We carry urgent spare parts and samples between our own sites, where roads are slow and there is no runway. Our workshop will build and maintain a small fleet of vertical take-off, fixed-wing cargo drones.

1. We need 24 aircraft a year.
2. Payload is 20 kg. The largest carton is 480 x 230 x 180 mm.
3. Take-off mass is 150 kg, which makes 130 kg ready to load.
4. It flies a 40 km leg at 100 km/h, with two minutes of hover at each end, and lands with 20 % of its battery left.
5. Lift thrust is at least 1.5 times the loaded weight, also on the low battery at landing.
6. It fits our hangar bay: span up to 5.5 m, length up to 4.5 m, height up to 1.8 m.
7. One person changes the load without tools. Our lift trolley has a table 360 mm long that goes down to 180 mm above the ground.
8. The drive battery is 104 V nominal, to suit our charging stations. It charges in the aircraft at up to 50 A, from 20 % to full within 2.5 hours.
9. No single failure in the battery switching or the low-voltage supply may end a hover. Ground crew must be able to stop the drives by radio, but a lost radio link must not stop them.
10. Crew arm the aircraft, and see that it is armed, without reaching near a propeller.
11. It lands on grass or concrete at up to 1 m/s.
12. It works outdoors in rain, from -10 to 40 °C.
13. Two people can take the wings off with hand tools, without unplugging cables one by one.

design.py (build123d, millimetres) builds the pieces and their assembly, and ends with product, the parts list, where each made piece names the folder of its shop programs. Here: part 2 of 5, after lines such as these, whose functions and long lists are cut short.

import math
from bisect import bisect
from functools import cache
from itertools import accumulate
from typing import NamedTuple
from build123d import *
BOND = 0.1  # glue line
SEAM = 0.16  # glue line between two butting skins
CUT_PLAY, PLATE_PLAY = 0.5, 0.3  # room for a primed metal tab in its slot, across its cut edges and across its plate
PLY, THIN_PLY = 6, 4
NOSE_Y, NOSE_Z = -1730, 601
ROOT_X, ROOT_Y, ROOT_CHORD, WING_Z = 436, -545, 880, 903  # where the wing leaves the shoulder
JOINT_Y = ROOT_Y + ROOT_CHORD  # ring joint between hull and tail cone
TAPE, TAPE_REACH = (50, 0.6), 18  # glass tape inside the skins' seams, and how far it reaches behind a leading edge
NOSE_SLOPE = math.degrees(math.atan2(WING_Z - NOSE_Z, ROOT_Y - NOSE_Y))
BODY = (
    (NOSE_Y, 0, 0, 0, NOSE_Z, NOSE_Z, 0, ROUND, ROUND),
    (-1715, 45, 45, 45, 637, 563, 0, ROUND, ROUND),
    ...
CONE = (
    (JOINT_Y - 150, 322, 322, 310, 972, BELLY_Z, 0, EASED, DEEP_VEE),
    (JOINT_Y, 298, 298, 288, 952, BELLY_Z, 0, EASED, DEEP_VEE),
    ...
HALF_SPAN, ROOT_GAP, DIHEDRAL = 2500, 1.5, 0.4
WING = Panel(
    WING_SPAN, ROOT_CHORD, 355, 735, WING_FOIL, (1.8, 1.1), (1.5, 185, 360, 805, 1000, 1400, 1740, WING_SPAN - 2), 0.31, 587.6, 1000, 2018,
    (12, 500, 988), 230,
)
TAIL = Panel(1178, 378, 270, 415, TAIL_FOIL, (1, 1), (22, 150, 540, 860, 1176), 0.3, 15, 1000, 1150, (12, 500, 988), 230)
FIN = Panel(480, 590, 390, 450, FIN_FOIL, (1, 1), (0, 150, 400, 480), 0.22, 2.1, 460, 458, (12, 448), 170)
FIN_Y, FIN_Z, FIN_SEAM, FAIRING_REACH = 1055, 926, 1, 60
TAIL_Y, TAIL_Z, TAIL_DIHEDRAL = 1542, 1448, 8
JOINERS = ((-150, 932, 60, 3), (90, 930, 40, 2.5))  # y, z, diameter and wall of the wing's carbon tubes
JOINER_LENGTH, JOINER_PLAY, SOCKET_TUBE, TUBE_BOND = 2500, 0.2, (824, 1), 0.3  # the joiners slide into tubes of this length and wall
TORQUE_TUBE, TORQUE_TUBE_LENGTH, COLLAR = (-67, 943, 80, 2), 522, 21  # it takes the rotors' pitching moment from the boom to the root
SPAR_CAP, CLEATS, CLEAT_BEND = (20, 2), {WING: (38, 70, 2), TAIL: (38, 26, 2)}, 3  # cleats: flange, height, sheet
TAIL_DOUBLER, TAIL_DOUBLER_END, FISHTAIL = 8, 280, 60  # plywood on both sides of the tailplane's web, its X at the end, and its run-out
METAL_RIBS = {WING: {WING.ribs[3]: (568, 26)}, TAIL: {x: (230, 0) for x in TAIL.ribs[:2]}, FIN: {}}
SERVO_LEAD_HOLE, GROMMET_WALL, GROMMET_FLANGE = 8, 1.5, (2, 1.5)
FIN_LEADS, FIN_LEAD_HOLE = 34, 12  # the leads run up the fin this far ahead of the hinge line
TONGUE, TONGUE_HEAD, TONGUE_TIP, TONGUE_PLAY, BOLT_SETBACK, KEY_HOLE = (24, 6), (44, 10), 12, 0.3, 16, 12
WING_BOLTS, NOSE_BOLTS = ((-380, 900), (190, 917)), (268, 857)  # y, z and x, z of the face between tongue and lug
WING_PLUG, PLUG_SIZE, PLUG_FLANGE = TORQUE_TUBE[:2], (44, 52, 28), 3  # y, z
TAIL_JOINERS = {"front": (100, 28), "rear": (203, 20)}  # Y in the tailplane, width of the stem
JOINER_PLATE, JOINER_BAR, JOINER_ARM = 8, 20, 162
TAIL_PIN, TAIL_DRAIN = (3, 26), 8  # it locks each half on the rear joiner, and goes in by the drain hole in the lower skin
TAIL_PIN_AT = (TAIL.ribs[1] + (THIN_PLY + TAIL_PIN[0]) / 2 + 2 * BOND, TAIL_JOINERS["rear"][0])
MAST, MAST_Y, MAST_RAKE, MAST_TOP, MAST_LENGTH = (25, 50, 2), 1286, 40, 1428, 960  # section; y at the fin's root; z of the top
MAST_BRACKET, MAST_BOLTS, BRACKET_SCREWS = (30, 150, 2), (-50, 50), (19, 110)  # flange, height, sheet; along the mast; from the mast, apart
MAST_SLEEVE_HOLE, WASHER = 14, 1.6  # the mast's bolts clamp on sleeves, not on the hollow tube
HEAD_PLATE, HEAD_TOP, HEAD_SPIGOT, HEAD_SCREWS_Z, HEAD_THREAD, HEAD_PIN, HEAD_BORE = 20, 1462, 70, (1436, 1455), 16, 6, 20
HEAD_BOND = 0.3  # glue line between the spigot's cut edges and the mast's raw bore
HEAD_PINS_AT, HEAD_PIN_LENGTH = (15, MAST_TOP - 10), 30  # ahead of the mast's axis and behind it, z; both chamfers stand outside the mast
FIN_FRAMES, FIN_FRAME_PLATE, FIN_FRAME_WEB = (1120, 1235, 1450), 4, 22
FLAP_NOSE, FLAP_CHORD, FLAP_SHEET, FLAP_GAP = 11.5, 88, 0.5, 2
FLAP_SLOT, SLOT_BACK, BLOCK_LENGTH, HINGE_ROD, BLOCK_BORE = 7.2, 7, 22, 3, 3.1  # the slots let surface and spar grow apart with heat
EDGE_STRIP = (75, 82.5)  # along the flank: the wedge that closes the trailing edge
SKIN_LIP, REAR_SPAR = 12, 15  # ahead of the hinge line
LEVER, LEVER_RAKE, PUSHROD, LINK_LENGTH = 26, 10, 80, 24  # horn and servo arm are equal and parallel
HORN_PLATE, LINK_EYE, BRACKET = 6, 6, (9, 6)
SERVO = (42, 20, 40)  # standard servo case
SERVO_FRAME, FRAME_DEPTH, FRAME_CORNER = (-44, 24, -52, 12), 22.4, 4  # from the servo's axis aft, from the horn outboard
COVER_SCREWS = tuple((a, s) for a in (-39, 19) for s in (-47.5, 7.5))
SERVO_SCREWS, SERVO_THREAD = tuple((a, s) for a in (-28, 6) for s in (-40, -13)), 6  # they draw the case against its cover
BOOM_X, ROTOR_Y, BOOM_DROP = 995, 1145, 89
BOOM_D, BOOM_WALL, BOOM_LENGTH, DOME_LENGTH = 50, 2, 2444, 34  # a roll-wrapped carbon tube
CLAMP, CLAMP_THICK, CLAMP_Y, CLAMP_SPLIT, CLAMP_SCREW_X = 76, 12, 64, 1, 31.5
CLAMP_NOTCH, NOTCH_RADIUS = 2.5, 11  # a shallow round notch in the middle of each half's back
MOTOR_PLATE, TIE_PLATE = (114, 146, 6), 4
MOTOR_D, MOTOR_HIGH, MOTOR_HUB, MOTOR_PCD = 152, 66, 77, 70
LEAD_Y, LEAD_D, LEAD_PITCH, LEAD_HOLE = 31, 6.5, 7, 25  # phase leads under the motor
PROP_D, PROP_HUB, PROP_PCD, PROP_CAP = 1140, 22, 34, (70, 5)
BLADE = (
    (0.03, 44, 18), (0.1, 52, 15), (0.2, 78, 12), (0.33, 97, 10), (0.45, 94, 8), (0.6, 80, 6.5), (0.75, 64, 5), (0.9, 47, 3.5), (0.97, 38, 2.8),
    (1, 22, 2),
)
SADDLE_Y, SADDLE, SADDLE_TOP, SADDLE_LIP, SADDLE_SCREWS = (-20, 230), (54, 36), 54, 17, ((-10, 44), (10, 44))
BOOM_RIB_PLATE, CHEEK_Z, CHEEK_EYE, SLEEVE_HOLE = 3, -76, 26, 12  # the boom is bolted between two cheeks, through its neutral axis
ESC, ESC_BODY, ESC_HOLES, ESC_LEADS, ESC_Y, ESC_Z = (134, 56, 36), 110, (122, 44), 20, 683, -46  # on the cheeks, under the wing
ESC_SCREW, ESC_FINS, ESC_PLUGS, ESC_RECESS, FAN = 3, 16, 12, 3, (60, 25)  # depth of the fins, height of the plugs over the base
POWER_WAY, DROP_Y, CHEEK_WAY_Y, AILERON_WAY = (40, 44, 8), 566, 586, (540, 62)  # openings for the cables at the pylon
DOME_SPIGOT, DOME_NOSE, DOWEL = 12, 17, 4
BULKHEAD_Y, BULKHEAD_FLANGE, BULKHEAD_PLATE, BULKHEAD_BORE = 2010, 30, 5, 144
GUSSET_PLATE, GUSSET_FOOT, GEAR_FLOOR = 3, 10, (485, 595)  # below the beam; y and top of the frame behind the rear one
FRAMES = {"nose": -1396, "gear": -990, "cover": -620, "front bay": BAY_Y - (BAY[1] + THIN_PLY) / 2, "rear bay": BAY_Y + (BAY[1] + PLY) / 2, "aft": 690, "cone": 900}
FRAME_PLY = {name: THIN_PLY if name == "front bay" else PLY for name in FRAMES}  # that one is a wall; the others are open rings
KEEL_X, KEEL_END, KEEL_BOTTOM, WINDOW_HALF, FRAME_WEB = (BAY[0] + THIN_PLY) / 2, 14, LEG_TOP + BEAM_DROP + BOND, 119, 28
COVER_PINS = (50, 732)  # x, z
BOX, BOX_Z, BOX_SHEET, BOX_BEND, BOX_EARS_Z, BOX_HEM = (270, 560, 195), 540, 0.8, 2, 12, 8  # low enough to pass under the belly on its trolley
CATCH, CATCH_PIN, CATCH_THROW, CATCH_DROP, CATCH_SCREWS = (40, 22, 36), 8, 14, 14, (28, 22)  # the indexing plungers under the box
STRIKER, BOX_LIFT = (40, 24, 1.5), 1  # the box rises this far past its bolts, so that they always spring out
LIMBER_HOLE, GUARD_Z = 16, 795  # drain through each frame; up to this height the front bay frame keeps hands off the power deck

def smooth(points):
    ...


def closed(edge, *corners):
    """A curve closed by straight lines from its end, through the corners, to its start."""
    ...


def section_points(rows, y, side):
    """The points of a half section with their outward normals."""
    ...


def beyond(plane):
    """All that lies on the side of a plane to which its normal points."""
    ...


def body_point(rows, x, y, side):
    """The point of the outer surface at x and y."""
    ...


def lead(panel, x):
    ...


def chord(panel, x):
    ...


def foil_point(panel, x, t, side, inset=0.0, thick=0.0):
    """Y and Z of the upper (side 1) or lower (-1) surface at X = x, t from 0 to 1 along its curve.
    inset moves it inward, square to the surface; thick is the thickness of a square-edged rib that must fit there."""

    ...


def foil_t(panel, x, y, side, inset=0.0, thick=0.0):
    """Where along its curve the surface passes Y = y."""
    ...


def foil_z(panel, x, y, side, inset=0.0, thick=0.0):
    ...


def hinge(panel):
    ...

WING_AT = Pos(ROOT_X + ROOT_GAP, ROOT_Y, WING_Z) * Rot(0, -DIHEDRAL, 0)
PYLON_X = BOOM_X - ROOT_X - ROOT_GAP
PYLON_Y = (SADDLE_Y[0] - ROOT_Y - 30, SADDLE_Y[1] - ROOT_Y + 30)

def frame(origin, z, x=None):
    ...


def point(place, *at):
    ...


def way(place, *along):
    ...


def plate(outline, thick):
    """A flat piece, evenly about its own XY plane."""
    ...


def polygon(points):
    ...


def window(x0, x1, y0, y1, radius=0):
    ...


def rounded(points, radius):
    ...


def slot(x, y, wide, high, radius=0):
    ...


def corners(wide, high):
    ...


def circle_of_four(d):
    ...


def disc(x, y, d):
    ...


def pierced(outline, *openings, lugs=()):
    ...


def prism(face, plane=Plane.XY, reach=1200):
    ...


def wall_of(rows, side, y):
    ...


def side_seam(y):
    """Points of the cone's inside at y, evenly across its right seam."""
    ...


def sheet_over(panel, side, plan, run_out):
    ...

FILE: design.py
# ---- Ribs and spars
def rib_at(x):
    """A rib lies in its own XY plane: X aft along the chord, Y off the chord plane."""
    return frame((x, 0, 0), (1, 0, 0), (0, 1, 0))


def inner_z(panel, x, y, side, thick=0.0, margin=BOND):
    return foil_z(panel, x, y, side, panel.walls[side < 0] + margin, thick)


def foil_face(panel, x, insets, thick=0.0, least=5.0, end=None, first=0.03):
    """The section at X = x, drawn in from the skin, and cut off at end or where it is least thick."""
    if end is None:
        end, beyond_end = lead(panel, x) + chord(panel, x) / 2, lead(panel, x) + chord(panel, x)
        while beyond_end - end > 0.05:
            y = (end + beyond_end) / 2
            end, beyond_end = (y, beyond_end) if foil_z(panel, x, y, 1, insets[0], thick) - foil_z(panel, x, y, -1, insets[1], thick) > least else (end, y)
    curves = []
    for side, inset in zip((1, -1), insets):
        last = foil_t(panel, x, end, side, inset, thick)
        curves.append(smooth([foil_point(panel, x, first + (last - first) * k / 30, side, inset, thick) for k in range(31)]))
    joins = [Edge.make_line(curves[0] @ k, curves[1] @ k) for k in (0, 1)]
    face = Face(Wire(curves + joins))
    return face if face.normal_at().Z > 0 else -face


def spar_y(panel, x):
    return lead(panel, x) + panel.spar * chord(panel, x)


def spar_way(panel):
    return Vector(panel.span, spar_y(panel, panel.span) - spar_y(panel, 0), 0).normalized()


def spar_at(panel):
    """The main spar's web: X along it, Y off the chord plane."""
    u = spar_way(panel)
    return frame((0, spar_y(panel, 0), 0), (u.Y, -u.X, 0), u)


def spar_ends(panel):
    u = spar_way(panel)
    return (panel.spar_from + THIN_PLY / 2 * u.Y) / u.X, (panel.ribs[-1] - THIN_PLY / 2 * (1 + u.Y) - BOND) / u.X


def under_skin(panel, s, across, side):
    """The point a glue line inside the skin, s along the main spar and across from it."""
    p = point(spar_at(panel), s, 0, across)
    return Vector(p.X, p.Y, inner_z(panel, p.X, p.Y, side))


@cache
def spar_cap_plane(panel, side):
    """The outer face of a carbon cap of the main spar, from its inner end."""
    (a, b), (c, d) = ([under_skin(panel, s, k * SPAR_CAP[0] / 2, side) for k in (-1, 1)] for s in spar_ends(panel))
    along = (c + d - a - b).normalized()
    return Plane((a + b) / 2 + along * 3, along, (b - a + d - c).cross(along) * side)


def spar_edge(panel, s, across, side):
    """Z that the main spar's web may reach: the skin in the fin, the cap elsewhere."""
    p = under_skin(panel, s, across, side)
    if panel is FIN:
        return p.Z
    cap = spar_cap_plane(panel, side).offset(-SPAR_CAP[1] - BOND)
    return p.Z - (p - cap.origin).dot(cap.z_dir) / cap.z_dir.Z


def lap(panel, x, slotted=THIN_PLY, crossing=THIN_PLY):
    """Width of a slot by which a rib and the main spar cross, from the thicknesses of the two, and the Z at which it ends."""
    u = spar_way(panel)
    return (crossing + slotted * u.Y) / u.X + 2 * BOND, round(sum(spar_edge(panel, x / u.X, 0, side) for side in (1, -1)) / 2)


def crosses_spar(panel, x):
    return panel.spar_from < x < panel.ribs[-1]


def make_spar_cap(panel):
    """Pultruded carbon strip."""
    with BuildPart() as part:
        Box(math.floor(spar_ends(panel)[1] - spar_ends(panel)[0]) - 6, *SPAR_CAP, align=(Align.MIN, Align.CENTER, Align.MAX))
    return part.part


def make_main_spar(panel):
    edge = lambda s, side: side * min(side * spar_edge(panel, s, k * THIN_PLY / 2, side) for k in (-1, 1))
    start, end = spar_ends(panel)
    crossings = [x / spar_way(panel).X for x in panel.ribs if crosses_spar(panel, x)]
    openings = [slot(s, lap(panel, s * spar_way(panel).X)[1] - 50 + BOND, lap(panel, 0)[0], 100) for s in crossings]
    for a, b in list(zip([start, *crossings], [*crossings, end]))[2 * (panel is WING) :]:  # the wing's web is whole where it hands its moment on
        count = int((b - a) / 80)
        for s in (a + (b - a) * (k + 0.5) / count for k in range(count)):
            if edge(s, 1) - edge(s, -1) > 34:
                openings.append(disc(s, (edge(s, 1) + edge(s, -1)) / 2, round((edge(s, 1) - edge(s, -1)) / 2)))
    return plate(pierced(polygon([(start, edge(start, -1)), (end, edge(end, -1)), (end, edge(end, 1)), (start, edge(start, 1))]), *openings), THIN_PLY)


DOUBLER_FACES = (-THIN_PLY / 2 - BOND, -THIN_PLY / 2 - BOND - PLY)  # across the spar, behind its web
HAND_OVER = (WING.spar_from, WING.ribs[3] - THIN_PLY / 2 - BOND)


def make_spar_doubler():
    """It thickens the wing's web between the two metal ribs, where the spar's moment becomes a couple on the joiners."""
    u = spar_way(WING)
    start, end = ((x - across * u.Y) / u.X for x, across in zip(HAND_OVER, DOUBLER_FACES[::-1]))
    edge = lambda s, side: side * min(side * spar_edge(WING, s, across, side) for across in DOUBLER_FACES)
    return plate(polygon([(start, edge(start, -1)), (end, edge(end, -1)), (end, edge(end, 1)), (start, edge(start, 1))]), PLY)


def tail_doubler_middle(side):
    return side * ((THIN_PLY + TAIL_DOUBLER) / 2 + BOND)


def make_tail_doubler(side):
    """Ahead of the tailplane's web (side 1) or behind it (-1). The two fill the caps' whole width, and are lapped into both metal ribs."""
    u, middle = spar_way(TAIL), tail_doubler_middle(side)
    station = lambda x: (x - middle * u.Y) / u.X
    edge = lambda s, k: k * min(k * spar_edge(TAIL, s, middle + i * TAIL_DOUBLER / 2, k) for i in (-1, 1))
    start, end = station(TAIL.ribs[0] - THIN_PLY / 2 - 1), station(TAIL_DOUBLER_END)
    fishtail = [(end, edge(end, -1)), (end, edge(end, -1) + 4), (end - FISHTAIL, -2), (end - FISHTAIL, 2), (end, edge(end, 1) - 4), (end, edge(end, 1))]
    laps = [slot(station(x), lap(TAIL, x)[1] - 50 + BOND, lap(TAIL, x, TAIL_DOUBLER)[0], 100) for x in METAL_RIBS[TAIL]]
    return plate(pierced(polygon([(start, edge(start, -1)), *fishtail, (start, edge(start, 1))]), *laps), TAIL_DOUBLER)


def cleat_angle(panel, end):
    """Between the flanges of a cleat behind the spar, at the inner (0) or outer (1) metal rib."""
    return 90 + (2 * end - 1) * math.degrees(math.asin(spar_way(panel).Y))


def make_cleat(panel, end):
    """Its outer faces meet on Z, and one of them lies along X."""
    flange, high, sheet = CLEATS[panel]
    ways = [Vector(1, 0).rotate(Axis.Z, angle) for angle in (0, cleat_angle(panel, end))]
    inner = Vector(sheet / math.tan(math.radians(cleat_angle(panel, end) / 2)), sheet)
    tips = [way * flange + way.rotate(Axis.Z, turn) * depth for way, turn in zip(ways, (90, -90)) for depth in (0, sheet)]
    with BuildSketch() as sketch:
        add(polygon([(0, 0), tips[0], tips[1], inner, tips[3], tips[2]]))
        for corner, radius in ((inner, CLEAT_BEND), (Vector(), CLEAT_BEND + sheet)):
            fillet(sketch.vertices().sort_by_distance(corner)[0], radius)
    return plate(sketch.face(), high)


def on_spar(panel, x, across):
    """The point at half the web's height, across from the main spar, at X = x."""
    u = spar_way(panel)
    s = (x - across * u.Y) / u.X
    return point(spar_at(panel), s, round(sum(spar_edge(panel, s, 0, side) for side in (1, -1)) / 2), across)


def cleat_at(end):
    return frame(on_spar(WING, HAND_OVER[end], DOUBLER_FACES[1] - BOND), (0, 0, 1), (0, 1, 0) if end else spar_way(WING))


def tail_cleats_at():
    """Between the metal ribs: behind the spar at the root rib, and ahead of it at the other."""
    return [
        frame(on_spar(TAIL, x - side * (THIN_PLY / 2 + BOND), tail_doubler_middle(side) + side * (TAIL_DOUBLER / 2 + BOND)), (0, 0, 1), spar_way(TAIL) * -side)
        for x, side in zip(METAL_RIBS[TAIL], (-1, 1))
    ]


def rib_before_flap(panel):
    return max(x for x in panel.ribs if x < hinge(panel).plane.origin.X)


def rear_spar_at(panel):
    h = hinge(panel)
    return frame(h.at(-REAR_SPAR - THIN_PLY / 2, 0, 0), -h.plane.x_dir, h.plane.z_dir)


def hinge_s(panel, x, a):
    """How far along the hinge line the place a behind it reaches X = x."""
    h = hinge(panel)
    return (x - h.at(a, 0, 0).X) / h.plane.z_dir.X


def make_rear_spar(panel):
    h = hinge(panel)
    start = hinge_s(panel, rib_before_flap(panel) + THIN_PLY / 2 + BOND, -REAR_SPAR)
    end = hinge_s(panel, panel.ribs[-1] - THIN_PLY / 2 - BOND, -REAR_SPAR - THIN_PLY)
    edges = []
    for side in (-1, 1):
        height = lambda s: side * min(
            side * inner_z(panel, p.X, p.Y, side) for p in (h.at(-REAR_SPAR, 0, s), h.at(-REAR_SPAR - THIN_PLY, 0, s))
        ) - h.plane.origin.Z
        edges.append(smooth([(s, height(s)) for s in (start + (end - start) * k / 8 for k in range(9))]))
    outline = Face(Wire(edges + [Edge.make_line(edges[0] @ k, edges[1] @ k) for k in (0, 1)]))
    return plate(pierced(outline, *(slot(s, 0, BRACKET[1] + 2 * BOND, BRACKET[0] + 2 * BOND) for s in panel.hinges)), THIN_PLY)


def in_wing(x, y, z):
    """Y and Z in the wing's frame of a line along the aircraft's x, where it passes X = x."""
    return tuple(point(WING_AT.inverse(), ROOT_X + ROOT_GAP + x, y, z))[1:]


def mast_y(z):
    return MAST_Y + (z - FIN_Z) * math.tan(math.radians(MAST_RAKE))


MAST_WAY, MAST_CUT = Vector(0, 0, 1).rotate(Axis.X, -MAST_RAKE), MAST[1] / math.cos(math.radians(MAST_RAKE))  # the length of a level cut through it


def fin_leads(x):
    """Where the leads pass X = x in the fin."""
    return hinge(FIN).at(-FIN_LEADS, 0, hinge_s(FIN, x, -FIN_LEADS))


def socket_d(joiner):
    return joiner[2] + JOINER_PLAY + 2 * SOCKET_TUBE[1]


def rib_fittings(panel, x):
    """What a rib is cut out for, other than lightness."""
    found = [disc(*METAL_RIBS[panel][x], SERVO_LEAD_HOLE)] if x in METAL_RIBS[panel] else []
    if x == panel.ribs[-1] and panel is not FIN:  # the hinge rod draws out through the tip
        found.append(disc(*tuple(hinge(panel).at(0, 0, hinge_s(panel, x, 0)))[1:], HINGE_ROD + 2))
    if panel is WING:
        found += [disc(*in_wing(x, *joiner[:2]), socket_d(joiner) + TUBE_BOND) for joiner in JOINERS if x < SOCKET_TUBE[0]]
        if x == WING.ribs[0]:
            found += [slot(*in_wing(x, y, z + TONGUE[1] / 2), *(v + 2 * BOND for v in TONGUE)) for y, z in WING_BOLTS]
            found.append(slot(*in_wing(x, *WING_PLUG), *(v + 2 * BOND for v in PLUG_SIZE[:2])))
        elif x < TORQUE_TUBE_LENGTH:
            found.append(disc(*in_wing(x, *TORQUE_TUBE[:2]), TORQUE_TUBE[2] + TUBE_BOND))
        return found
    if panel is TAIL:
        return found + [slot(y, 0, JOINER_PLATE + PLATE_PLAY, JOINER_BAR + CUT_PLAY) for y, _ in TAIL_JOINERS.values() if x < JOINER_ARM]
    long = MAST_CUT + THIN_PLY * math.tan(math.radians(MAST_RAKE))
    return [slot(mast_y(FIN_Z + x) - FIN_Y, 0, long + 2 * BOND, MAST[0] + 2 * BOND), disc(fin_leads(x).Y, 0, FIN_LEAD_HOLE)]


def nose_y(panel, x):
    """A rib's nose ends here, behind the tape."""
    return lead(panel, x) + TAPE_REACH + 3


def nose_cut(panel, x):
    return window(lead(panel, x) - 10, nose_y(panel, x), -100, 100)


def rib_end(panel, x):
    """Y at which a rib meets the rear spar, if it does."""
    if rib_before_flap(panel) < x < panel.ribs[-1]:
        a = -REAR_SPAR - THIN_PLY - BOND
        return hinge(panel).at(a, 0, hinge_s(panel, x - THIN_PLY / 2, a)).Y


@cache
def rib_windows(panel, x, taken=()):
    """Windows for lightness and cables, between all else that a rib carries."""
    web = 11 if panel is WING else 6
    boxes = [face.bounding_box() for face in rib_fittings(panel, x)]
    taken = [*taken, *((box.min.X - web * (box.size.X < 10) * (panel is WING), box.max.X + web * (box.size.X < 10) * (panel is WING)) for box in boxes)]
    if x in METAL_RIBS[panel]:
        taken.append((min(box.min.X for box in boxes) - web, max(box.max.X for box in boxes) + web))
    if panel.spar_from < x + THIN_PLY:
        taken.append((spar_y(panel, x) - web, spar_y(panel, x) + web))
    last = min(rib_end(panel, x) or math.inf, lead(panel, x) + 0.82 * chord(panel, x))
    start, found = max(lead(panel, x) + 0.04 * chord(panel, x), nose_y(panel, x)), []
    for y0, y1 in sorted([*taken, (last, last)]):
        count = math.ceil((y0 - start) / 130)
        for k in range(count):
            a, b = start + (y0 - start) * k / count + web * (0.5 if k else 1), start + (y0 - start) * (k + 1) / count - web * (1 if k == count - 1 else 0.5)
            top, bottom = ([side * min(side * inner_z(panel, x, v, side) for v in (y, (a + b) / 2)) - side * web for y in (a, b)] for side in (1, -1))
            if b - a > 14 and min(t - u for t, u in zip(top, bottom)) > 9:
                found.append(rounded([(round(y), round(z)) for y, z in ((a, bottom[0]), (b, bottom[1]), (b, top[1]), (a, top[0]))], 3.5))
        start = max(start, y1)
    return found


BETWEEN_JOINERS = (JOINERS[0][0] - ROOT_Y - 45, JOINERS[1][0] - ROOT_Y)  # root and boom ribs are whole here, for the pitching moment


def make_rib(panel, k):
    x, outermost = panel.ribs[k], k == len(panel.ribs) - 1
    thick = PLY if panel is WING and k == 0 else THIN_PLY
    outline = foil_face(panel, x, [wall + BOND for wall in panel.walls], thick, 2.5 if outermost else 5, rib_end(panel, x))
    whole = (BETWEEN_JOINERS,) if panel is WING and k == 0 else ()
    openings = rib_fittings(panel, x) + ([] if outermost and panel is not FIN else rib_windows(panel, x, whole))
    if k and not outermost:
        openings.append(nose_cut(panel, x))
    if crosses_spar(panel, x):
        doubled = panel is TAIL and x in METAL_RIBS[TAIL]
        wide, depth = lap(panel, x, crossing=THIN_PLY + 2 * (TAIL_DOUBLER + BOND) * doubled)
        openings.append(slot(spar_y(panel, x), depth + 75 - BOND, wide, 150))
        for side in (1, -1) * (panel is not FIN):
            u = spar_way(panel)
            floor = side * min(side * spar_edge(panel, x / u.X + i * 6, j * SPAR_CAP[0] / 2, side) for i, j in corners(2, 2))
            openings.append(slot(spar_y(panel, x), floor + side * 10, (SPAR_CAP[0] + THIN_PLY * u.Y) / u.X + 1, 20))
    return plate(pierced(outline, *openings), thick)


def boom_rib_x(side):
    return PYLON_X + side * (SADDLE[0] + BOOM_RIB_PLATE) / 2


def esc_holes(x=0, y=0):
    return [(x + a, y + b) for a, b in corners(*ESC_HOLES)]


def cheek_holes():
    """Y, Z and diameter of the holes for the saddles' and the boom's bolts."""
    return [(y - ROOT_Y + dy, z - BOOM_DROP, 6.6) for y in SADDLE_Y for dy, z in SADDLE_SCREWS] + [(y - ROOT_Y, -BOOM_DROP, 8.2) for y in SADDLE_Y]

def make_boom_rib(side):
    """Inner (-1) or outer (1) rib at the boom. It reaches down through the skin as a cheek of the pylon, with an eye for each boom bolt."""
    x, stations = boom_rib_x(side), [y - ROOT_Y for y in SADDLE_Y]
    eye = lambda y: polygon([(y + k * half, z) for k, half, z in ((-1, 22, CHEEK_Z + 9), (-1, 12, -BOOM_DROP - 5), (1, 12, -BOOM_DROP - 5), (1, 22, CHEEK_Z + 9))])
    cheek = [window(*PYLON_Y, CHEEK_Z, 10, 8), *(face for y in stations for face in (eye(y), disc(y, -BOOM_DROP, CHEEK_EYE)))]
    bolts = [disc(*hole) for hole in cheek_holes()]
    ways = [slot(CHEEK_WAY_Y, ESC_Z, *POWER_WAY), slot(*in_wing(x, *WING_PLUG), *POWER_WAY) if side < 0 else disc(*AILERON_WAY, SERVO_LEAD_HOLE)]
    light = [nose_cut(WING, x), slot(ESC_Y, ESC_Z, ESC_BODY - 20, ESC[1] - 22, 8), *rib_windows(WING, x, (BETWEEN_JOINERS,))]
    outline = foil_face(WING, x, [wall + BOND for wall in WING.walls], BOOM_RIB_PLATE)
    return plate(
        pierced(outline, *rib_fittings(WING, x), *bolts, *ways, *light, *(disc(*at, ESC_SCREW) for at in esc_holes(ESC_Y, ESC_Z)), lugs=cheek),
        BOOM_RIB_PLATE,
    )


def make_collar():
    """Bonded to the root rib or the inner boom rib, it grips the torque tube's end and the main socket. X aft, from the torque tube's axis."""
    outline = rounded(((-124, -48), (30, -49), (105, -38), (105, 24), (18, 49), (-30, 49), (-124, 24)), 10)
    socket = disc(*(a - b for a, b in zip(JOINERS[0][:2], TORQUE_TUBE)), socket_d(JOINERS[0]) + TUBE_BOND)
    return plate(pierced(outline, socket, disc(0, 0, TORQUE_TUBE[2] + TUBE_BOND), disc(72, -5, 30)), COLLAR)


PYLON_FLOOR = (SADDLE[0] - 2 * BOND, PYLON_Y[1] - PYLON_Y[0] + 24)


def pylon_floor_at():
    """Its ends lie on the lower skin, ahead of the pylon's opening and behind it."""
    ends = (sum(PYLON_Y) / 2 + k * PYLON_FLOOR[1] / 2 for k in (-1, 1))
    a, b = (Vector(PYLON_X, y, max(inner_z(WING, boom_rib_x(side), y + dy, -1) for side in (-1, 1) for dy in (-12, 12))) for y in ends)
    return frame((a + b) / 2, Vector(1, 0, 0).cross(b - a), (1, 0, 0)) * Pos(0, 0, THIN_PLY / 2)


PYLON_FLOOR_HOLE = (0, DROP_Y - sum(PYLON_Y) / 2)


def make_pylon_floor():
    """It ties the two boom ribs together, and closes the wing between them."""
    return plate(pierced(slot(0, 0, *PYLON_FLOOR), slot(*PYLON_FLOOR_HOLE, *POWER_WAY)), THIN_PLY)


def make_grommet(wide, high, corner, long):
    """For an opening of this size, from the face that its flange lies on."""
    ring = lambda more: slot(0, 0, wide + 2 * more, high + 2 * more, corner + more) if wide != high else disc(0, 0, wide + 2 * more)
    with BuildPart() as part:
        extrude(pierced(ring(GROMMET_FLANGE[0]), ring(-GROMMET_WALL)), GROMMET_FLANGE[1], dir=(0, 0, 1))
        extrude(pierced(ring(-BOND / 2), ring(-GROMMET_WALL)), long, dir=(0, 0, -1))
    return part.part


def make_joiner_tube(k):
    """Roll-wrapped carbon tube."""
    d, wall = JOINERS[k][2:]
    with BuildPart() as part:
        Cylinder(d / 2, JOINER_LENGTH)
        chamfer(part.edges().filter_by(GeomType.CIRCLE), 1.5)
        Hole(d / 2 - wall)
    return part.part


def make_socket_tube(k):
    """Carbon sleeve for a joiner, from its mouth. Its outer ply is glass, which keeps the carbon off the metal ribs."""
    outside = socket_d(JOINERS[k])
    with BuildPart() as part:
        add(make_ring(outside - 2 * SOCKET_TUBE[1], outside, SOCKET_TUBE[0]))
        chamfer(part.edges().filter_by(GeomType.CIRCLE).group_by(Axis.Z)[0].sort_by(SortBy.RADIUS)[0], 0.5)
    return part.part


def make_torque_tube():
    """Carbon, wound at 45 degrees. The wing's cables run inside it."""
    d, wall = TORQUE_TUBE[2:]
    return make_ring(d - 2 * wall, d, TORQUE_TUBE_LENGTH)


def make_tongue():
    """From its bolt, along X through the fuselage's wall and its own."""
    (wide, thick), back = TONGUE, BOLT_SETBACK + 2 * (PLY + BOND)
    half = [(-TONGUE_TIP, wide / 2 - 3), (4 - TONGUE_TIP, wide / 2), (back + 1, wide / 2)]
    head = window(back, back + TONGUE_HEAD[1], -TONGUE_HEAD[0] / 2, TONGUE_HEAD[0] / 2, 2)
    return plate(pierced(polygon([(x, -y) for x, y in half] + half[::-1]), disc(0, 0, 6), lugs=[head]), thick)


def make_tongue_lug():
    """Its stem is bonded in the fuselage's wall, beside the tongue, and its shoulders bear on the wall's back."""
    stem, wide = TONGUE[0] / 2 + TONGUE_PLAY - BOND, TONGUE_HEAD[0] / 2
    half = [(-TONGUE_TIP, TONGUE[0] / 2), (BOLT_SETBACK - 8, wide), (BOLT_SETBACK - BOND, wide), (BOLT_SETBACK - BOND, stem), (BOLT_SETBACK + PLY - 0.5, stem)]
    return plate(pierced(polygon([(x, -y) for x, y in half] + half[::-1]), disc(0, 0, 6.6)), TONGUE[1])


TONGUE_SLOT, SLOT_SHIFT = (TONGUE[0] + 2 * TONGUE_PLAY, 2 * TONGUE[1] + TONGUE_PLAY + BOND), (TONGUE_PLAY - BOND) / 2  # for tongue and lug together


TAIL_PIN_HOLES = [Rot(0, 0, k * TAIL_DIHEDRAL) * frame((k * TAIL_PIN_AT[0], JOINER_BAR / 2, 0), (0, 1, 0)) for k in (1, -1)]  # in the rear joiner


def make_tail_joiner(which):
    """A V of plate: its arms carry the tailplane's halves, and its middle is screwed to the mast's head."""
    wide, half, tip = TAIL_JOINERS[which][1], JOINER_BAR / 2, JOINER_ARM
    arm = Rot(0, 0, TAIL_DIHEDRAL) * polygon(((-1, -half), (tip - 2, -half), (tip, 2 - half), (tip, half - 2), (tip - 2, half), (0, half)))
    with BuildSketch() as sketch:
        add(arm)
        mirror(about=Plane.YZ)
        add(window(-wide / 2, wide / 2, MAST_TOP + 1 - TAIL_Z, HEAD_TOP - TAIL_Z, 1))
        fillet([v for v in sketch.vertices() if abs(abs(v.X) - wide / 2) < 0.01 and -half < v.Y < 0], 3)
        add([disc(0, z - TAIL_Z, 6.2) for z in HEAD_SCREWS_Z], mode=Mode.SUBTRACT)
    with BuildPart() as part:
        add(plate(sketch.sketch, JOINER_PLATE))
        if which == "rear":
            with Locations(*TAIL_PIN_HOLES):
                Hole(TAIL_PIN[0] / 2, JOINER_BAR + 1)
    return part.part


HEAD_FACES = [TAIL_Y + y + k * JOINER_PLATE / 2 for (y, _), k in zip(TAIL_JOINERS.values(), (1, -1))]
HEAD_PINS = [(mast_y(HEAD_PINS_AT[1]) + k * HEAD_PINS_AT[0], HEAD_PINS_AT[1]) for k in (-1, 1)]
MAST_AT = frame((0, mast_y(MAST_TOP), MAST_TOP), MAST_WAY, (1, 0, 0))
HEAD_LIGHT = [tuple(point(MAST_AT, 0, 0, -48))[1:], (sum(HEAD_FACES) / 2, (MAST_TOP + HEAD_TOP) / 2)]
BRACKET_AT = Vector(0, sum(FIN_FRAMES[:2]) / 2, FIN_Z + (sum(FIN_FRAMES[:2]) / 2 - MAST_Y) / math.tan(math.radians(MAST_RAKE)))
BRACKET_WIDE = FIN_FRAMES[1] - FIN_FRAMES[0] - FIN_FRAME_PLATE
MAST_SLEEVE = (MAST_SLEEVE_HOLE - BOND, MAST[0], 8.2)


def mast_holes():
    """Y, Z and diameter of each cross hole, in the mast's own frame."""
    own = lambda p: tuple(point(MAST_AT.inverse(), *p))[1:]
    return [(*own(BRACKET_AT + MAST_WAY * s), MAST_SLEEVE_HOLE) for s in MAST_BOLTS] + [(*own((0, *at)), HEAD_PIN) for at in HEAD_PINS]


def make_mast():
    """Rectangular tube along Z, from the middle of its top, which is cut level."""
    wide, deep, wall = MAST
    with BuildPart() as part:
        extrude(Plane.XY.offset(-MAST_LENGTH) * pierced(slot(0, 0, wide, deep), slot(0, 0, wide - 2 * wall, deep - 2 * wall)), MAST_LENGTH + deep, dir=(0, 0, 1))
        add(beyond(Plane.XY.rotated((MAST_RAKE, 0, 0))), mode=Mode.SUBTRACT)
        add([prism(disc(*hole), Plane.YZ) for hole in mast_holes()], mode=Mode.SUBTRACT)
    return part.part


def make_mast_head():
    """Its spigot is bonded and pinned in the mast. X is the aircraft's y."""
    half = MAST[1] / 2 - MAST[2] - HEAD_BOND
    in_mast = lambda across, along: tuple(point(MAST_AT, 0, across, along))[1:]
    spigot = polygon([in_mast(k * (half - lead_in), along) for k in (-1, 1) for lead_in, along in ((0, 4 + k * 19), (0, 4 - HEAD_SPIGOT), (2, -HEAD_SPIGOT))[:: -k]])
    light = [disc(*at, HEAD_BORE) for at in HEAD_LIGHT]
    with BuildPart() as part:
        add(plate(pierced(window(*HEAD_FACES, MAST_TOP + BOND, HEAD_TOP), *light, *(disc(*at, HEAD_PIN) for at in HEAD_PINS), lugs=[spigot]), HEAD_PLATE))
        with Locations(*(frame((y, z, 0), (k, 0, 0)) for y, k in zip(HEAD_FACES, (-1, 1)) for z in HEAD_SCREWS_Z)):
            Hole(3, HEAD_THREAD)
    return part.part


BRACKET_BOLTS = corners(*(2 * MAST_BOLTS[1] * v for v in (MAST_WAY.Y, MAST_WAY.Z)))  # two of the four serve on either side


def make_mast_bracket():
    """A channel between the two frames. Its back, on Z = 0, is bonded and bolted to the mast's side."""
    flange, high, sheet = MAST_BRACKET
    trough = lambda inset: rounded(mirror_points([(BRACKET_WIDE / 2 - inset, inset), (BRACKET_WIDE / 2 - inset, 2 * flange)]), CLEAT_BEND + sheet - inset)
    with BuildPart() as part:
        extrude(Plane.XZ * pierced(trough(0), trough(sheet), slot(0, 2 * flange, 2 * BRACKET_WIDE, 2 * flange)), high / 2, both=True)
        add([prism(disc(*at, 8.2)) for at in BRACKET_BOLTS], mode=Mode.SUBTRACT)
        add([prism(disc(k * BRACKET_SCREWS[1] / 2, BRACKET_SCREWS[0], 5.5), Plane.YZ) for k in (-1, 1)], mode=Mode.SUBTRACT)
    return part.part


# ---- Fairings at the fin's two ends
def under_tailplane(x, y):
    """Height of the tailplane's underside."""
    tilt, z = math.radians(TAIL_DIHEDRAL), 0
    for _ in range(2):
        along = x / math.cos(tilt) + z * math.tan(tilt)
        z = foil_z(TAIL, along, max(y - TAIL_Y, lead(TAIL, along) + 1), -1)
    return TAIL_Z + x * math.tan(tilt) + z / math.cos(tilt)


def fairing_edge(end, share):
    """X and Y at which the fin's skin, at this share of its chord, reaches the tail cone (end -1) or the tailplane (1)."""
    x = FIN.span + 30 if end > 0 else -30
    for _ in range(16):
        y = lead(FIN, x) + share * chord(FIN, x)
        wall = max(inner_z(FIN, x, y, 1), 0), foil_z(FIN, x, y, 1)
        z = min(under_tailplane(v, FIN_Y + y) for v in wall) if end > 0 else body_point(CONE, wall[0], FIN_Y + y, 1).Z
        x += (z - FIN_Z - end * SEAM - x) / 2
    return x, y


@cache
def fairing_plan(end):
    seam = FIN.span + FIN_SEAM if end > 0 else -FIN_SEAM
    line = [fairing_edge(end, (k / 28) ** 2) for k in range(1, 29)]
    return Face(closed(Edge.make_spline(line), (seam, lead(FIN, seam) + chord(FIN, seam)), (seam, lead(FIN, seam) - 20), (line[0][0], line[0][1] - 20)))


def make_fin_shoe(side):
    return sheet_over(FIN, side, fairing_plan(-1), FAIRING_REACH)


def make_fin_cap(side):
    return sheet_over(FIN, side, fairing_plan(1), FAIRING_REACH)


# ---- Control surfaces and their drives. X aft, Y up, Z along the hinge.
FLAP_EDGE = FLAP_SHEET + BOND / 2
FLAP_TAPER = math.degrees(math.asin(FLAP_NOSE / math.hypot(FLAP_CHORD, FLAP_EDGE)) - math.atan2(FLAP_EDGE, FLAP_CHORD))
FLAP_FLAT = math.sqrt(FLAP_CHORD**2 + FLAP_EDGE**2 - FLAP_NOSE**2)
HORN_EYE = Vector(0, -LEVER).rotate(Axis.Z, LEVER_RAKE)


def flap_face(radius, flat):
    """A round nose with two straight flanks."""
    flank = [Vector(along, radius).rotate(Axis.Z, -FLAP_TAPER) for along in (0, flat)]
    below = [Vector(p.X, -p.Y) for p in flank]
    return Face(closed(Edge.make_three_point_arc(flank[0], (-radius, 0), below[0]), below[1], flank[1]))


def nose_slot(s):
    return Solid.make_box(20 + SLOT_BACK, 40, FLAP_SLOT).moved(Pos(-20, -20, s - FLAP_SLOT / 2))


def make_flap_skin(panel):
    with BuildPart() as part:
        extrude(pierced(flap_face(FLAP_NOSE, FLAP_FLAT), flap_face(FLAP_NOSE - FLAP_SHEET, FLAP_FLAT + 0.1)), panel.flap, dir=(0, 0, 1))
        add([nose_slot(s) for s in (*panel.hinges, panel.horn)], mode=Mode.SUBTRACT)
    return part.part


def edge_strip_corners():
    upper = [Vector(along, FLAP_NOSE - FLAP_SHEET - BOND).rotate(Axis.Z, -FLAP_TAPER) for along in EDGE_STRIP]
    return [(p.X, -p.Y) for p in upper] + [(p.X, p.Y) for p in upper[::-1]]


def make_edge_strip(panel):
    """Bonded between the flanks, it makes a closed tube of the control surface."""
    with BuildPart() as part:
        extrude(polygon(edge_strip_corners()), panel.flap, dir=(0, 0, 1))
    return part.part


def make_hinge_block():
    with BuildPart() as part:
        add(plate(
            pierced(flap_face(FLAP_NOSE - FLAP_SHEET - BOND, 72), disc(0, 0, BLOCK_BORE), rounded(((14, -6.5), (50, -2), (50, 2), (14, 6.5)), 1.5)),
            BLOCK_LENGTH,
        ))
        add(nose_slot(0), mode=Mode.SUBTRACT)
    return part.part


def make_horn():
    """A rib of the control surface with its lever. The hinge rod passes through it."""
    tip = [HORN_EYE + Vector(5.5, 0).rotate(Axis.Z, angle) for angle in (12, -90, 190)]
    lever = Face(closed(Edge.make_three_point_arc(*tip[::-1]), (SLOT_BACK - 0.4, -FLAP_NOSE), (SLOT_BACK - 0.4, 0), (-5, 0), (-5, -9)))
    return plate(pierced(flap_face(FLAP_NOSE - FLAP_SHEET - BOND, 45), disc(0, 0, HINGE_ROD + 0.2), disc(HORN_EYE.X, HORN_EYE.Y, 3), lugs=[lever]), HORN_PLATE)


def make_hinge_bracket():
    """It goes through the rear spar from the front, up to its shoulders."""
    back, half = REAR_SPAR + THIN_PLY + BOND, BRACKET[0] / 2
    with BuildPart() as part:
        with BuildSketch():
            add([disc(0, 0, BRACKET[0]), window(-back, 0, -half, half), window(-back - 6, -back, -half - 2.5, half + 2.5, 0.5)])
            Circle((HINGE_ROD + BOND) / 2, mode=Mode.SUBTRACT)
        extrude(amount=BRACKET[1] / 2, both=True)
    return part.part


def make_hinge_rod(panel):
    with BuildPart() as part:
        Cylinder(HINGE_ROD / 2, panel.flap, align=(Align.CENTER, Align.CENTER, Align.MIN))
        chamfer(part.edges().filter_by(GeomType.CIRCLE), 0.1 * HINGE_ROD)
    return part.part


FRAME_FACE = -SERVO[1] / 2
SERVO_BOX = (SERVO[1] / 2 - SERVO[0], SERVO[1] / 2, -4 - SERVO[2], -4)  # the case from its axis and the arm's middle
SERVO_LEAD = (-22, 3)
FRAME_PLAN = Plane((0, FRAME_FACE, 0), (1, 0, 0), (0, -1, 0))  # X aft, Y outboard, Z out of the skin


def make_servo_frame_right():
    a0, a1, s0, s1 = SERVO_BOX
    with BuildPart() as part:
        extrude(FRAME_PLAN * window(*SERVO_FRAME, FRAME_CORNER), FRAME_DEPTH, dir=(0, 1, 0))
        extrude(
            FRAME_PLAN * pierced(window(a0 - BOND, a1 + BOND, s0 - BOND, s1 + BOND), lugs=[window(-9, 15, s1, 7)]), SERVO[1] + 2 * BOND,
            dir=(0, 1, 0), mode=Mode.SUBTRACT,
        )
        extrude(FRAME_PLAN * window(a0 + 6, a1 - 6, s0 + 6, s1 - 6, 4), FRAME_DEPTH, dir=(0, 1, 0), mode=Mode.SUBTRACT)
        lead_slot = window(SERVO_LEAD[0] - 2.5, SERVO_LEAD[0] + 2.5, FRAME_FACE - 1, SERVO_LEAD[1])  # the lead goes in with the case
        extrude(Plane.XY.offset(s0) * pierced(disc(*SERVO_LEAD, 8), lugs=[lead_slot]), 12, dir=(0, 0, -1), mode=Mode.SUBTRACT)
        with Locations(FRAME_PLAN), Locations(*COVER_SCREWS):
            Hole(1.15, 11)
    return part.part


def make_servo_frame_left():
    with BuildPart() as part:
        add(make_servo_frame_right().mirror(Plane.XY))
    return part.part


def servo_rib_s(panel):
    return panel.horn + SERVO_FRAME[3] + BOND + THIN_PLY / 2


def make_servo_rib(panel):
    """Bonded to the servo frame's side, it takes the pushrod's force to the rear spar and both skins."""
    h, edges = hinge(panel), []
    front, back = h.servo.X + SERVO_FRAME[0], -REAR_SPAR - THIN_PLY - BOND
    for side in (-1, 1):
        height = lambda a: side * min(
            side * inner_z(panel, p.X, p.Y, side) for p in (h.at(a, 0, servo_rib_s(panel) + k * THIN_PLY / 2) for k in (-1, 1))
        ) - h.plane.origin.Z
        edges.append(smooth([(a, height(a)) for a in (front + (back - front) * k / 6 for k in range(7))]))
    outline = Face(Wire(edges + [Edge.make_line(edges[0] @ k, edges[1] @ k) for k in (0, 1)]))
    return plate(pierced(outline, *[disc(-FIN_LEADS, 0, FIN_LEAD_HOLE)] * (panel is FIN)), THIN_PLY)


def make_servo_cover():
    return plate(pierced(window(*SERVO_FRAME, FRAME_CORNER), window(-10, 15, -3.6, 3.6, 1), *(disc(*at, 3.2) for at in COVER_SCREWS + SERVO_SCREWS)), 1)


def make_servo_case():
    """Both flat sides are tapped, so that it serves right and left."""
    a0, a1, s0, s1 = SERVO_BOX
    with BuildPart() as part:
        extrude(Plane.XY.offset(s0) * window(a0, a1, -SERVO[1] / 2, SERVO[1] / 2, 1.5), SERVO[2])
        with Locations((0, 0, s1)):
            Hole(3.03, 8)
        with Locations(*(frame((a, k * SERVO[1] / 2, s), (0, k, 0)) for a, s in SERVO_SCREWS for k in (-1, 1))):
            Hole(1.5, SERVO_THREAD)
    return part.part


def make_servo_arm():
    with BuildPart() as part:
        add(plate(
            pierced(polygon(((-5, 0), (-4.2, -LEVER), (4.2, -LEVER), (5, 0))), disc(0, -LEVER, 3), lugs=[disc(0, 0, 12), disc(0, -LEVER, 9)]),
            HORN_PLATE,
        ))
        Cylinder(3, 11.9, align=(Align.CENTER, Align.CENTER, Align.MAX))
        Cylinder(2.75, 5.5, align=(Align.CENTER, Align.CENTER, Align.MIN))
    return part.part


def make_link_ball():
    with BuildPart() as part:
        Sphere(3.5)
        Box(8, 8, LINK_EYE, mode=Mode.INTERSECT)
        with Locations(*((0, 0, k * (LINK_EYE / 2 - 0.45)) for k in (-1, 1))):
            Cylinder(3.8, 0.9)
        Hole(1.55)
    return part.part


def make_link_eye():
    with BuildPart() as part:
        add(plate(pierced(disc(0, 0, 10), lugs=[window(0, 11, -2.5, 2.5)]), 4))
        extrude(Plane.YZ.offset(10) * disc(0, 0, 7), LINK_LENGTH - 10)
        extrude(Plane.YZ.offset(LINK_LENGTH) * disc(0, 0, 4), -12, mode=Mode.SUBTRACT)
        Sphere(3.56, mode=Mode.SUBTRACT)
    return part.part


# ---- Booms. Y along the boom, Z up from its axis.
DOWEL_Y = ROTOR_Y - CLAMP_Y
DOME_FLANK = ((DOME_LENGTH - DOME_NOSE) ** 2 + BOOM_D**2 / 4 - DOME_NOSE**2) / (BOOM_D - 2 * DOME_NOSE)
DOME_BLEND = Vector(0, DOME_LENGTH - DOME_NOSE) + Vector(DOME_FLANK - BOOM_D / 2, DOME_LENGTH - DOME_NOSE).normalized() * DOME_NOSE
SPIGOT_D = BOOM_D - 2 * BOOM_WALL - 2 * BOND


def on_boom(y, *way):
    """A place on the boom's axis, Z toward one of its walls."""
    return frame((0, y, 0), way, Vector(0, 1, 0).cross(Vector(way)))


# The leads enter on the neutral axis, and leave upward under the motors, where the boom has no moment left.
BOOM_LEADS = [place for k in (-1, 1) for place in (on_boom(ESC_Y + ROOT_Y + k * ESC_LEADS, k, 0, 0), on_boom(k * (ROTOR_Y - LEAD_Y), 0, 0, 1))]


def boom_holes():
    """Place and diameter of each hole through one wall."""
    sleeves = [(on_boom(y, k, 0, 0), SLEEVE_HOLE) for y in SADDLE_Y for k in (-1, 1)]
    return [(place, LEAD_HOLE) for place in BOOM_LEADS] + sleeves + [(on_boom(y, 0, 0, -1), DOWEL + 0.2) for y in (-DOWEL_Y, DOWEL_Y)]


def make_boom():
    with BuildPart() as part:
        with BuildSketch(Plane.XZ):
            Circle(BOOM_D / 2)
            Circle(BOOM_D / 2 - BOOM_WALL, mode=Mode.SUBTRACT)
        extrude(amount=BOOM_LENGTH / 2, both=True)
        for place, d in boom_holes():
            extrude(place * disc(0, 0, d), BOOM_D, dir=way(place, 0, 0, 1), mode=Mode.SUBTRACT)
    return part.part


BOOM_SLEEVE = (SLEEVE_HOLE - BOND, SADDLE[0] - BOND, 8.2)


def make_boom_grommet():
    """As it lies in the boom's wall, from the boom's axis."""
    r, (lip, thick) = BOOM_D / 2, GROMMET_FLANGE
    with BuildPart() as part:
        extrude(disc(0, 0, LEAD_HOLE + 2 * lip), BOOM_D, dir=(0, 0, 1))
        add(prism(disc(0, 0, 2 * (r + BOND)), Plane.XZ, 30), mode=Mode.SUBTRACT)
        extrude(disc(0, 0, LEAD_HOLE - BOND), BOOM_D, dir=(0, 0, 1))
        add(prism(pierced(disc(0, 0, 2 * (r + thick)), disc(0, 0, 2 * (r - BOOM_WALL - thick))), Plane.XZ, 30), mode=Mode.INTERSECT)
        add(prism(disc(0, 0, LEAD_HOLE - 2 * GROMMET_WALL)), mode=Mode.SUBTRACT)
    return part.part


def make_dome():
    with BuildPart() as part:
        with BuildSketch(Plane.XZ):
            with BuildLine():
                Polyline(
                    (0, DOME_LENGTH), (0, -DOME_SPIGOT), (SPIGOT_D / 2 - 1, -DOME_SPIGOT), (SPIGOT_D / 2, 1 - DOME_SPIGOT), (SPIGOT_D / 2, 0),
                    (BOOM_D / 2, 0),
                )
                RadiusArc((BOOM_D / 2, 0), DOME_BLEND, -DOME_FLANK)
                RadiusArc(DOME_BLEND, (0, DOME_LENGTH), -DOME_NOSE)
            make_face()
        revolve(axis=Axis.Z)
    return part.part


def boom_block(wide, low, high, corner=1.5):
    """A block that sits on the boom, seen along it, with the boom's axis at the origin."""
    with BuildSketch() as sketch:
        add(window(-wide / 2, wide / 2, low, high))
        Circle(BOOM_D / 2, mode=Mode.SUBTRACT)
        chamfer(sketch.vertices().group_by(Axis.Y)[-1], corner / 3)
    return sketch.face()


def upright_holes(*holes):
    return [prism(disc(x, 0, d), Plane.XZ, 100) for x, d in holes]


def clamp_outline():
    return pierced(boom_block(CLAMP, CLAMP_SPLIT / 2, CLAMP / 2), disc(0, CLAMP / 2 - CLAMP_NOTCH + NOTCH_RADIUS, 2 * NOTCH_RADIUS))


def make_clamp_half():
    with BuildPart() as part:
        add(plate(clamp_outline(), CLAMP_THICK))
        add(upright_holes((-CLAMP_SCREW_X, 5.5), (0, DOWEL), (CLAMP_SCREW_X, 5.5)), mode=Mode.SUBTRACT)
    return part.part


def make_saddle():
    """It braces the cheeks, and the boom's lift bears on it."""
    with BuildPart() as part:
        add(plate(boom_block(SADDLE[0], SADDLE_LIP, SADDLE_TOP), SADDLE[1]))
        add([prism(disc(z, y, 6.6), Plane.YZ, 30) for y, z in SADDLE_SCREWS], mode=Mode.SUBTRACT)
    return part.part


CLAMP_SCREWS = corners(2 * CLAMP_SCREW_X, 2 * CLAMP_Y)


def make_motor_plate():
    holes = [disc(*at, 5) for at in CLAMP_SCREWS] + [disc(*at, 6.6) for at in circle_of_four(MOTOR_PCD)]
    vents = [slot(k * 43, 0, 12, 90, 5.5) for k in (-1, 1)] + [disc(0, 0, 24)]
    return plate(pierced(slot(0, 0, *MOTOR_PLATE[:2], 4), disc(0, LEAD_Y, LEAD_HOLE), *holes, *vents), MOTOR_PLATE[2])


def make_tie_plate():
    return plate(
        pierced(slot(0, 0, CLAMP, 2 * CLAMP_Y + CLAMP_THICK, 2), slot(0, 0, CLAMP - 24, 2 * CLAMP_Y - 24, 10), *(disc(*at, 5.5) for at in CLAMP_SCREWS)),
        TIE_PLATE,
    )


def make_spacer(d, long, bore):
    with BuildPart() as part:
        Cylinder(d / 2, long, align=(Align.CENTER, Align.CENTER, Align.MIN))
        chamfer(part.edges().filter_by(GeomType.CIRCLE), 0.5)
        Hole(bore / 2)
    return part.part


BELL_LOW, STACK, BEARINGS_Z, SHAFT_D, BEARING = 6, (6, 56), (3, 46), 20, (42, 12)
BELL_RING, MAGNET, AIR_GAP, TOOTH = 3, (3, 8.5), 0.8, (16, 8)
MAGNETS_R = MOTOR_D / 2 - BELL_RING - MAGNET[0]
MOTOR_THREAD, HUB_THREAD, PROP_SPIGOT = 11, 15, 15


def turned_from(*points):
    return Solid.revolve(Plane.XZ * polygon(points), 360, Axis.Z)


def make_motor_base():
    seat, (low, high), top = BEARING[0] / 2, BEARINGS_Z, BEARINGS_Z[1] + BEARING[1]
    with BuildPart() as part:
        add(turned_from(
            (seat, 0), (50, 0), (50, BELL_LOW), (42, BELL_LOW), (42, 13), (25, 13), (25, 31), (48, 31), (48, 37), (25, 37), (25, top), (seat, top),
            (seat, high), (18, high), (18, low + BEARING[1]), (seat, low + BEARING[1]),
        ))
        with Locations(Plane.XY.offset(37)), PolarLocations(37, 6):
            Hole(8, 7)
        for at in circle_of_four(MOTOR_PCD):
            extrude(disc(*at, 6), MOTOR_THREAD, dir=(0, 0, 1), mode=Mode.SUBTRACT)
    return part.part


def make_motor_winding():
    """Laminated ring with 36 wound teeth."""
    with BuildPart() as part:
        with BuildSketch(Plane.XY.offset(STACK[0])):
            Circle(54)
            with PolarLocations(MAGNETS_R - AIR_GAP - TOOTH[0] / 2, 36):
                Rectangle(*TOOTH)
            Circle(48, mode=Mode.SUBTRACT)
        extrude(amount=STACK[1] - STACK[0])
    return part.part


def make_motor_bearing():
    """6004, sealed."""
    inner, outer, high = SHAFT_D / 2 + 0.02, BEARING[0] / 2, BEARING[1]
    with BuildPart() as part:
        add(turned_from(
            (inner, 0), (13.5, 0), (13.5, 0.6), (18, 0.6), (18, 0), (outer, 0), (outer, high), (18, high), (18, high - 0.6), (13.5, high - 0.6),
            (13.5, high), (inner, high),
        ))
    return part.part


def make_motor_bell():
    """Steel ring with 42 magnets, a spoked top with its ring of vents, the propeller's hub, and the shaft."""
    r, shaft, spigot, lid, shoulder = MOTOR_D / 2, SHAFT_D / 2, PROP_SPIGOT / 2, MOTOR_HIGH - 4, BEARINGS_Z[1] + BEARING[1] + 0.05
    with BuildPart() as part:
        spindle = (0, 0.6), (13, 0.6), (13, BEARINGS_Z[0] - 0.05), (shaft, BEARINGS_Z[0] - 0.05), (shaft, shoulder), (13, shoulder), (13, lid - 2), (24, lid - 2)
        cup = (26, lid), (r - BELL_RING, lid), (r - BELL_RING, BELL_LOW), (r - 1, BELL_LOW), (r, BELL_LOW + 1), (r, MOTOR_HIGH - 1.5), (r - 1.5, MOTOR_HIGH), (26, MOTOR_HIGH)
        hub = (24, MOTOR_HIGH + 2), (24, MOTOR_HUB), (spigot, MOTOR_HUB), (spigot, MOTOR_HUB + 11), (spigot - 1, MOTOR_HUB + 12), (0, MOTOR_HUB + 12)
        add(turned_from(*spindle, *cup, *hub))
        with BuildSketch(Plane.XY.offset(STACK[0])):
            with PolarLocations(MAGNETS_R, 42):
                Rectangle(MAGNET[0] + BOND, MAGNET[1], align=(Align.MIN, Align.CENTER))
        extrude(amount=STACK[1] - STACK[0])
        with Locations((0, 0, MOTOR_HIGH - 8)), PolarLocations(r - 2, 22):
            Box(8, 14, 4, mode=Mode.SUBTRACT)
        with BuildSketch(Plane.XY.offset(lid)):
            for k in range(8):
                SlotArc(Edge.make_circle(58, Plane.XY, 45 * k + 12, 45 * k + 33), 17)
        extrude(amount=5, mode=Mode.SUBTRACT)
        with Locations(Plane.XY.offset(MOTOR_HUB)), Locations(*circle_of_four(PROP_PCD)):
            Hole(2.5, HUB_THREAD)
    return part.part


def make_propeller(hand, pitch):
    """Two carbon blades along X. Hand 1 turns anticlockwise as seen from above, and pulls up."""
    sections = []
    for share, wide, thick in BLADE:
        radius = share * PROP_D / 2
        angle = math.degrees(math.atan2(pitch, 2 * math.pi * radius)) * min(1, (share / 0.25) ** 1.2)
        ring = [(math.cos(t), math.sin(t)) for t in (math.pi * k / 8 for k in range(1, 16))]
        outline = [
            Vector(
                0, hand * wide * (0.06 * min(1, 5 * share) - c) / 2, thick * (s * (1 - 0.4 * c) / 2 + 0.2 * s * s * min(1, 3 * share)),
            ).rotate(Axis.X, hand * angle) for c, s in ring
        ]
        sections.append(closed(smooth([p + Vector(radius, 0, PROP_HUB / 2 - 1) for p in outline])))
    blade = Solid.make_loft(sections)
    with BuildPart() as part:
        Cylinder(26, PROP_HUB, align=(Align.CENTER, Align.CENTER, Align.MIN))
        add([blade, blade.rotate(Axis.Z, 180)])
        add([prism(disc(*at, 5.3)) for at in circle_of_four(PROP_PCD)] + [prism(disc(0, 0, PROP_SPIGOT + 0.05))], mode=Mode.SUBTRACT)
    return part.part


def make_propeller_cap():
    with BuildPart() as part:
        Cylinder(PROP_CAP[0] / 2, PROP_CAP[1], align=(Align.CENTER, Align.CENTER, Align.MIN))
        with Locations(Plane.XY.offset(PROP_CAP[1])), Locations(*circle_of_four(PROP_PCD)):
            CounterSinkHole(2.75, 5.6, counter_sink_angle=90)
    return part.part


def make_controller():
    """Supply and signal plug into either end, the motor's leads into a recess in the side at -Y."""
    with BuildPart() as part:
        extrude(pierced(slot(0, 0, *ESC[:2], 4), *(disc(*at, ESC_SCREW + 0.4) for at in esc_holes())), 3)
        extrude(slot(0, 0, ESC_BODY, ESC[1], 2), ESC[2])
        with Locations((0, 0, ESC[2])), GridLocations(0, 5, 1, 10):
            Box(ESC[0], 3.5, 2 * ESC_FINS, mode=Mode.SUBTRACT)
        with Locations((ESC_LEADS, -ESC[1] / 2, ESC_PLUGS)):
            Box(4 * LEAD_PITCH, 2 * ESC_RECESS, 2 * LEAD_PITCH, mode=Mode.SUBTRACT)
    return part.part


def make_controller_fan():
    """It blows onto the middle of the fins, and the air leaves at both their ends."""
    wide, high = FAN
    with BuildPart() as part:
        extrude(pierced(slot(0, 0, wide, wide, 4), disc(0, 0, wide - 3)), high)
        with BuildSketch(Plane.XY.offset(high - 2)):
            add([pierced(disc(0, 0, d), disc(0, 0, d - 3)) for d in (36, 47)] + [slot(0, 0, wide - 1, 3), slot(0, 0, 3, wide - 1)])
        extrude(amount=2)
        extrude(Plane.XY.offset(3) * disc(0, 0, 26), high - 3)
        with Locations((0, 0, 11)), PolarLocations(19, 7):
            Box(16, 1.5, 16, rotation=(45, 0, 0))
    return part.part

# ---- Frames. A frame lies in its own XY plane: X across, Y up from the floor.
CATCH_Z, CATCH_HOLES = BOX_Z - CATCH_DROP, [(k * CATCH_SCREWS[0] / 2, CATCH_SCREWS[1]) for k in (-1, 1)]


def frame_at(y):
    return frame((0, y, 0), (0, -1, 0), (1, 0, 0))


def rows_at(y):
    return BODY if y < JOINT_Y else CONE


def rim_z(y):
    return NOSE_Z + (y - NOSE_Y) * math.tan(math.radians(NOSE_SLOPE))


@cache
def lining(y, side, thick, margin=BOND, rows=None):
    """The half section inside the skin, for a square-edged plate at y."""
    points, rows = [], rows or rows_at(y)
    for p, n in section_points(rows, y, side)[:-4]:
        across = Vector(n.X, n.Z)
        points.append(Vector(p.X, p.Z) - across * (wall_of(rows, side, y) + margin + abs(n.Y) * thick / 2) / across.length**2)
    return [p for p in points if p.X < lining(y, -1, thick, margin, rows)[-1].X] if rows is CONE and side > 0 else points


def lining_z(x, y, side, thick=0.0):
    a, b = next((a, b) for a, b in zip(lining(y, side, thick), lining(y, side, thick)[1:]) if b.X > x)
    return a.Y + (b.Y - a.Y) * (x - a.X) / (b.X - a.X)


def lining_x(y, z):
    points = lining(y, -1, 0) + lining(y, 1, 0)[::-1]
    a, b = next((a, b) for a, b in zip(points, points[1:]) if b.Y > z)
    return a.X + (b.X - a.X) * (z - a.Y) / (b.Y - a.Y)


def section_face(y, thick, low=0, high=2000):
    """The room inside the skin at y, between two heights and the root ribs."""
    curves = [smooth([Vector(-p.X, p.Y) for p in half[:0:-1]] + half) for half in ([p for p in lining(y, side, thick) if p.X < ROOT_X + 2] for side in (-1, 1))]
    with BuildSketch() as sketch:
        add(Face(Wire(curves + [Edge.make_line(curves[0] @ k, curves[1] @ k) for k in (0, 1)])))
        add(window(PLY + BOND - ROOT_X, ROOT_X - PLY - BOND, low, high), mode=Mode.INTERSECT)
        if JOINT_Y < y < BULKHEAD_Y:  # a flat on each side clears the seam's tape
            x, z = math.floor(min(p.X for p in side_seam(y + thick)) - 2 * TAPE[1]), math.floor(side_seam(y)[0].Y) - 2
            add([window(x, ROOT_X, z, 2000), window(-ROOT_X, -x, z, 2000)], mode=Mode.SUBTRACT)
    return sketch.face()


def mirror_points(points):
    return [*points, *((-x, z) for x, z in points[::-1])]


def middle_window(y, low, high):
    """The window of a frame between the keel walls."""
    half = lambda z: min(WINDOW_HALF, round(lining_x(y, z) - 1.3 * FRAME_WEB))
    heights = [low, *([round(low + (high - low) * k) for k in (0.3, 0.75)] if half(low) < WINDOW_HALF or half(high) < WINDOW_HALF else []), high]
    right = [(half(z), z) for z in heights]
    right = [p for k, p in enumerate(right) if not 0 < k < len(right) - 1 or {q[0] for q in right[k - 1 : k + 2]} != {p[0]}]
    return rounded(mirror_points(right), 10)


def lap_z(name):
    return 640 if name == "nose" else 700


def catch_slot(play):
    """The plunger's pin rests on its lower end."""
    d = CATCH_PIN + 0.4 + 2 * play
    return slot(0, (BOX_LIFT + 0.4) / 2, d, d + BOX_LIFT, d / 2 - 0.1)


def make_frame(name):
    y, thick = FRAMES[name], FRAME_PLY[name]
    under_cover = y < ROOT_Y
    top = math.floor(rim_z(y - PLY)) - 10 if under_cover else lining_z(WINDOW_HALF / 2, y, 1)
    low = {"front bay": GUARD_Z, "rear bay": BOX_Z + 30}.get(name, round(lining_z(0, y, -1) + 36))
    openings = [middle_window(y, low, round(top - FRAME_WEB) if name != "gear" else top + 20), disc(0, lining_z(0, y, -1, thick), LIMBER_HOLE)]
    lugs = []
    if name != "cone":
        openings += [slot(k * KEEL_X, lap_z(name) - BOND + 250, THIN_PLY + 2 * BOND, 500) for k in (-1, 1)]
    if name in ("cover", "front bay", "rear bay"):
        outer, upper = lambda z: round(lining_x(y, z) - FRAME_WEB), 835 if under_cover else 895
        flank = [(KEEL_X + 22, 740), (outer(740), 740), (outer(815), 815), (outer(815), upper), (KEEL_X + 22, upper)]
        openings += [rounded([(k * x, z) for x, z in flank[::k]], 10) for k in (-1, 1)]
    if "bay" in name:
        openings.append(catch_slot(0.5).moved(Pos(0, CATCH_Z)))
    if name == "nose":
        x, z = COVER_PINS
        lugs = [rounded(mirror_points([(x + 34, top - 24), (x + 14, z + 16)]), 8)]
        openings += [disc(k * x, z, 6.2) for k in (-1, 1)]
    if name == "cover":
        x, z = NOSE_BOLTS
        lugs = [slot(k * x, z + 8, 40, 36, 6) for k in (-1, 1)]
        openings += [slot(k * (x - SLOT_SHIFT), z, *TONGUE_SLOT[::-1]) for k in (-1, 1)]
    return plate(pierced(section_face(y, thick, high=top if under_cover else 2000), *openings, lugs=lugs), thick)


FLOOR_LAP = (KEEL_BOTTOM + GEAR_FLOOR[1]) // 2


def make_gear_floor():
    """A low frame under the rear packs. It takes the rear legs' side load from the keel walls to the belly."""
    y, top = GEAR_FLOOR
    laps = [slot(k * KEEL_X, FLOOR_LAP - BOND + 50, THIN_PLY + 2 * BOND, 100) for k in (-1, 1)]
    light = [window(-90, 90, 532, top - 24, 14), disc(0, lining_z(0, y, -1, PLY), LIMBER_HOLE)]
    return plate(pierced(section_face(y, PLY, high=top), *laps, *light), PLY)


def former_y(name):
    return FRAMES[name] - PLY - (0.2 if name == "nose" else BOND)
